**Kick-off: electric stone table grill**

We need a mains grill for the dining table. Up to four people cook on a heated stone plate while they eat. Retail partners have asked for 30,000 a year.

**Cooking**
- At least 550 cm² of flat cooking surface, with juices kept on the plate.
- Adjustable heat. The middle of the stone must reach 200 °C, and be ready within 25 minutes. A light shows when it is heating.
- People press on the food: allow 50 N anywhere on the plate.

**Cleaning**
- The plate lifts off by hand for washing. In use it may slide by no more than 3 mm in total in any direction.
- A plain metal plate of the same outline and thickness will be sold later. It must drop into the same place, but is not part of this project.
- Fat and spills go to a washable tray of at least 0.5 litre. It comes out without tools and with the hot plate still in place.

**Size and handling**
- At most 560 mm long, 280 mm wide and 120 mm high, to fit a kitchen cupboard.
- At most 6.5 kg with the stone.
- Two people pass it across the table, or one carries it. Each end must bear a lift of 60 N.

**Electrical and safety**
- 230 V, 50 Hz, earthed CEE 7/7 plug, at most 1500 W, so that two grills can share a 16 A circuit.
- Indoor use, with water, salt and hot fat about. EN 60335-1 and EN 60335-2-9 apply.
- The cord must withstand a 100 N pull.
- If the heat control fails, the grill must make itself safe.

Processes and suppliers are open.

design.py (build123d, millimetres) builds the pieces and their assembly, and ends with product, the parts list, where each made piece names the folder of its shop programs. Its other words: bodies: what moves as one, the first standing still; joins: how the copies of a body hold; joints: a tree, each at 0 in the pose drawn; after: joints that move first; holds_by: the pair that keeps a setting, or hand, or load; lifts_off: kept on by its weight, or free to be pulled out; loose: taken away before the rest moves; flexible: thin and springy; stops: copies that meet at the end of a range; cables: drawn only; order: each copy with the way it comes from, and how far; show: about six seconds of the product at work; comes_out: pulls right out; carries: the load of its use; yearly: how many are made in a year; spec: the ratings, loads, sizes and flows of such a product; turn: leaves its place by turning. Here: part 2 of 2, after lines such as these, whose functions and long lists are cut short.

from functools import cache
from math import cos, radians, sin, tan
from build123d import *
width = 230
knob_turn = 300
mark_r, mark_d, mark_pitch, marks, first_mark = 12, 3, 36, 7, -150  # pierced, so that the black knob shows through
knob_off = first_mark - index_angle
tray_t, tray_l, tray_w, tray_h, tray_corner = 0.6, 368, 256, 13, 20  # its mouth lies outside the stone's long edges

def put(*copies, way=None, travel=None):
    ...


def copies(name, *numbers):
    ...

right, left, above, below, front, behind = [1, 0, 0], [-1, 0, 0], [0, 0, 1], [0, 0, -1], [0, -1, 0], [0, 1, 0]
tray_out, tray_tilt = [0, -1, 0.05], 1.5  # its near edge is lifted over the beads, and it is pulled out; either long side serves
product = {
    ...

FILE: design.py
    "order": [
        {"group": "bracket", "steps": [put("Element bracket-1"), put(*copies("Stud", 1, 2, 3, 4, 5), way=right, travel=20)]},
        {"group": "heater", "steps": [
            put("Element-1"), put("Plate seat-1", way=left, travel=60), put("@bracket", way=left, travel=30),
            {"put": ["Reflector-1"], "path": [[35, 0, 0], [0, 0, -40]]}, put("Reflector screw-1", way=above, travel=30), put(*copies("Bulb clip", 1, 2), way=above, travel=25)]},
        {"group": "control", "steps": [
            put("Thermostat bracket-1"), put("Thermostat-1", "Thermostat spindle-1", way=right, travel=70), put(*copies("Thermostat screw", 1, 2), way=left, travel=15)]},
        {"group": "fuse", "steps": [put("Thermal fuse-1"), put("Fuse clip-1", way=front, travel=35)]},
        {"group": "control end", "steps": [
            put("Control housing-1"), put("Handle-1", way=above, travel=25), put(*copies("Handle screw", 1, 2), way=right, travel=50),
            put(*copies("Foot pad", 1, 2), way=below, travel=10), put("Pilot lamp-1", way=left, travel=45), put("Cord sleeve-1", way=behind, travel=15),
            put("Plug-1", way=behind, travel=50), put("Cord clamp-1", way=right, travel=60), put(*copies("Clamp screw", 1, 2), way=right, travel=60)]},
        {"group": "far end", "steps": [
            put("End housing-1"), put("Handle-2", way=above, travel=25), put(*copies("Handle screw", 3, 4), way=left, travel=50),
            put(*copies("Foot pad", 3, 4), way=below, travel=10)]},
        {"group": "knob", "steps": [put("Knob-1"), put("Knob clip-1", way=right, travel=15), put("Dial-1", way=left, travel=10)]},
        put("Chassis-1"), {"put": ["@heater"], "path": [[17, 0, 0], [0, 0, 60]]},
        put("@control", way=left, travel=30), put("@fuse", way=left, travel=30), put("Terminal block-1", way=left, travel=30),
        put(*copies("Lock washer", 1, 2, 3, 4), way=left, travel=40), put(*copies("Nut", 1, 2, 3, 4), way=left, travel=40),
        put("Earth washer-1", way=left, travel=15), put("Earth terminal-1", way=left, travel=15), put("Earth nut-1", way=left, travel=15),
        put("Sensor bulb-1", way=above, travel=20), {"put": ["Plate seat-2"], "path": [[-3, 0, 0], [0, -width - 10, 0]]},
        put("@far end", way=right, travel=50), {"put": copies("Upper screw", 3, 4), "path": [[-45, 0, 0], [0, 0, 30]]}, put(*copies("Lower screw", 3, 4), way=left, travel=35),
        put("Reflector screw-2", way=above, travel=30),
        # The inner leads are joined on the open wall; cord and lamp go to the terminal block and a tab as the housing is brought up
        put("@control end", way=left, travel=80), {"put": copies("Upper screw", 1, 2), "path": [[45, 0, 0], [0, 0, 30]]}, put(*copies("Lower screw", 1, 2), way=right, travel=35),
        put("@knob", way=left, travel=30),
        {"put": ["Tray-1"], "path": [[0, 0, 4], [0, -tray_w, 0]]}, put("Stone-1", way=above, travel=30),
    ],
    "show": [
        {"move": {"tray.turn": tray_tilt}, "seconds": 0.2}, {"move": {"tray.slide": 130}, "seconds": 0.7}, {"move": {"tray.slide": 0}, "seconds": 0.7}, {"move": {"tray.turn": 0}, "seconds": 0.2},
        {"move": {"stone": 60}, "seconds": 0.8}, {"move": {"stone": 0}, "seconds": 0.8},
        {"move": {"heat": knob_off}, "seconds": 0.8}, {"move": {"heat": knob_off + mark_pitch}, "seconds": 0.3},
        {"light": True, "seconds": 0.5}, {"move": {"heat": knob_off + knob_turn}, "seconds": 1.3},
    ],
    "carries": [{"on": ["Stone-1"], "newtons": 50}],
    "spec": {"volts": 230, "watts": 1300, "hot": {"Element-1": 680}, "size": [500, None, 100], "grams": 5800,
             "loads": [{"on": handle, "newtons": 60, "way": above} for handle in copies("Handle", 1, 2)]},
}
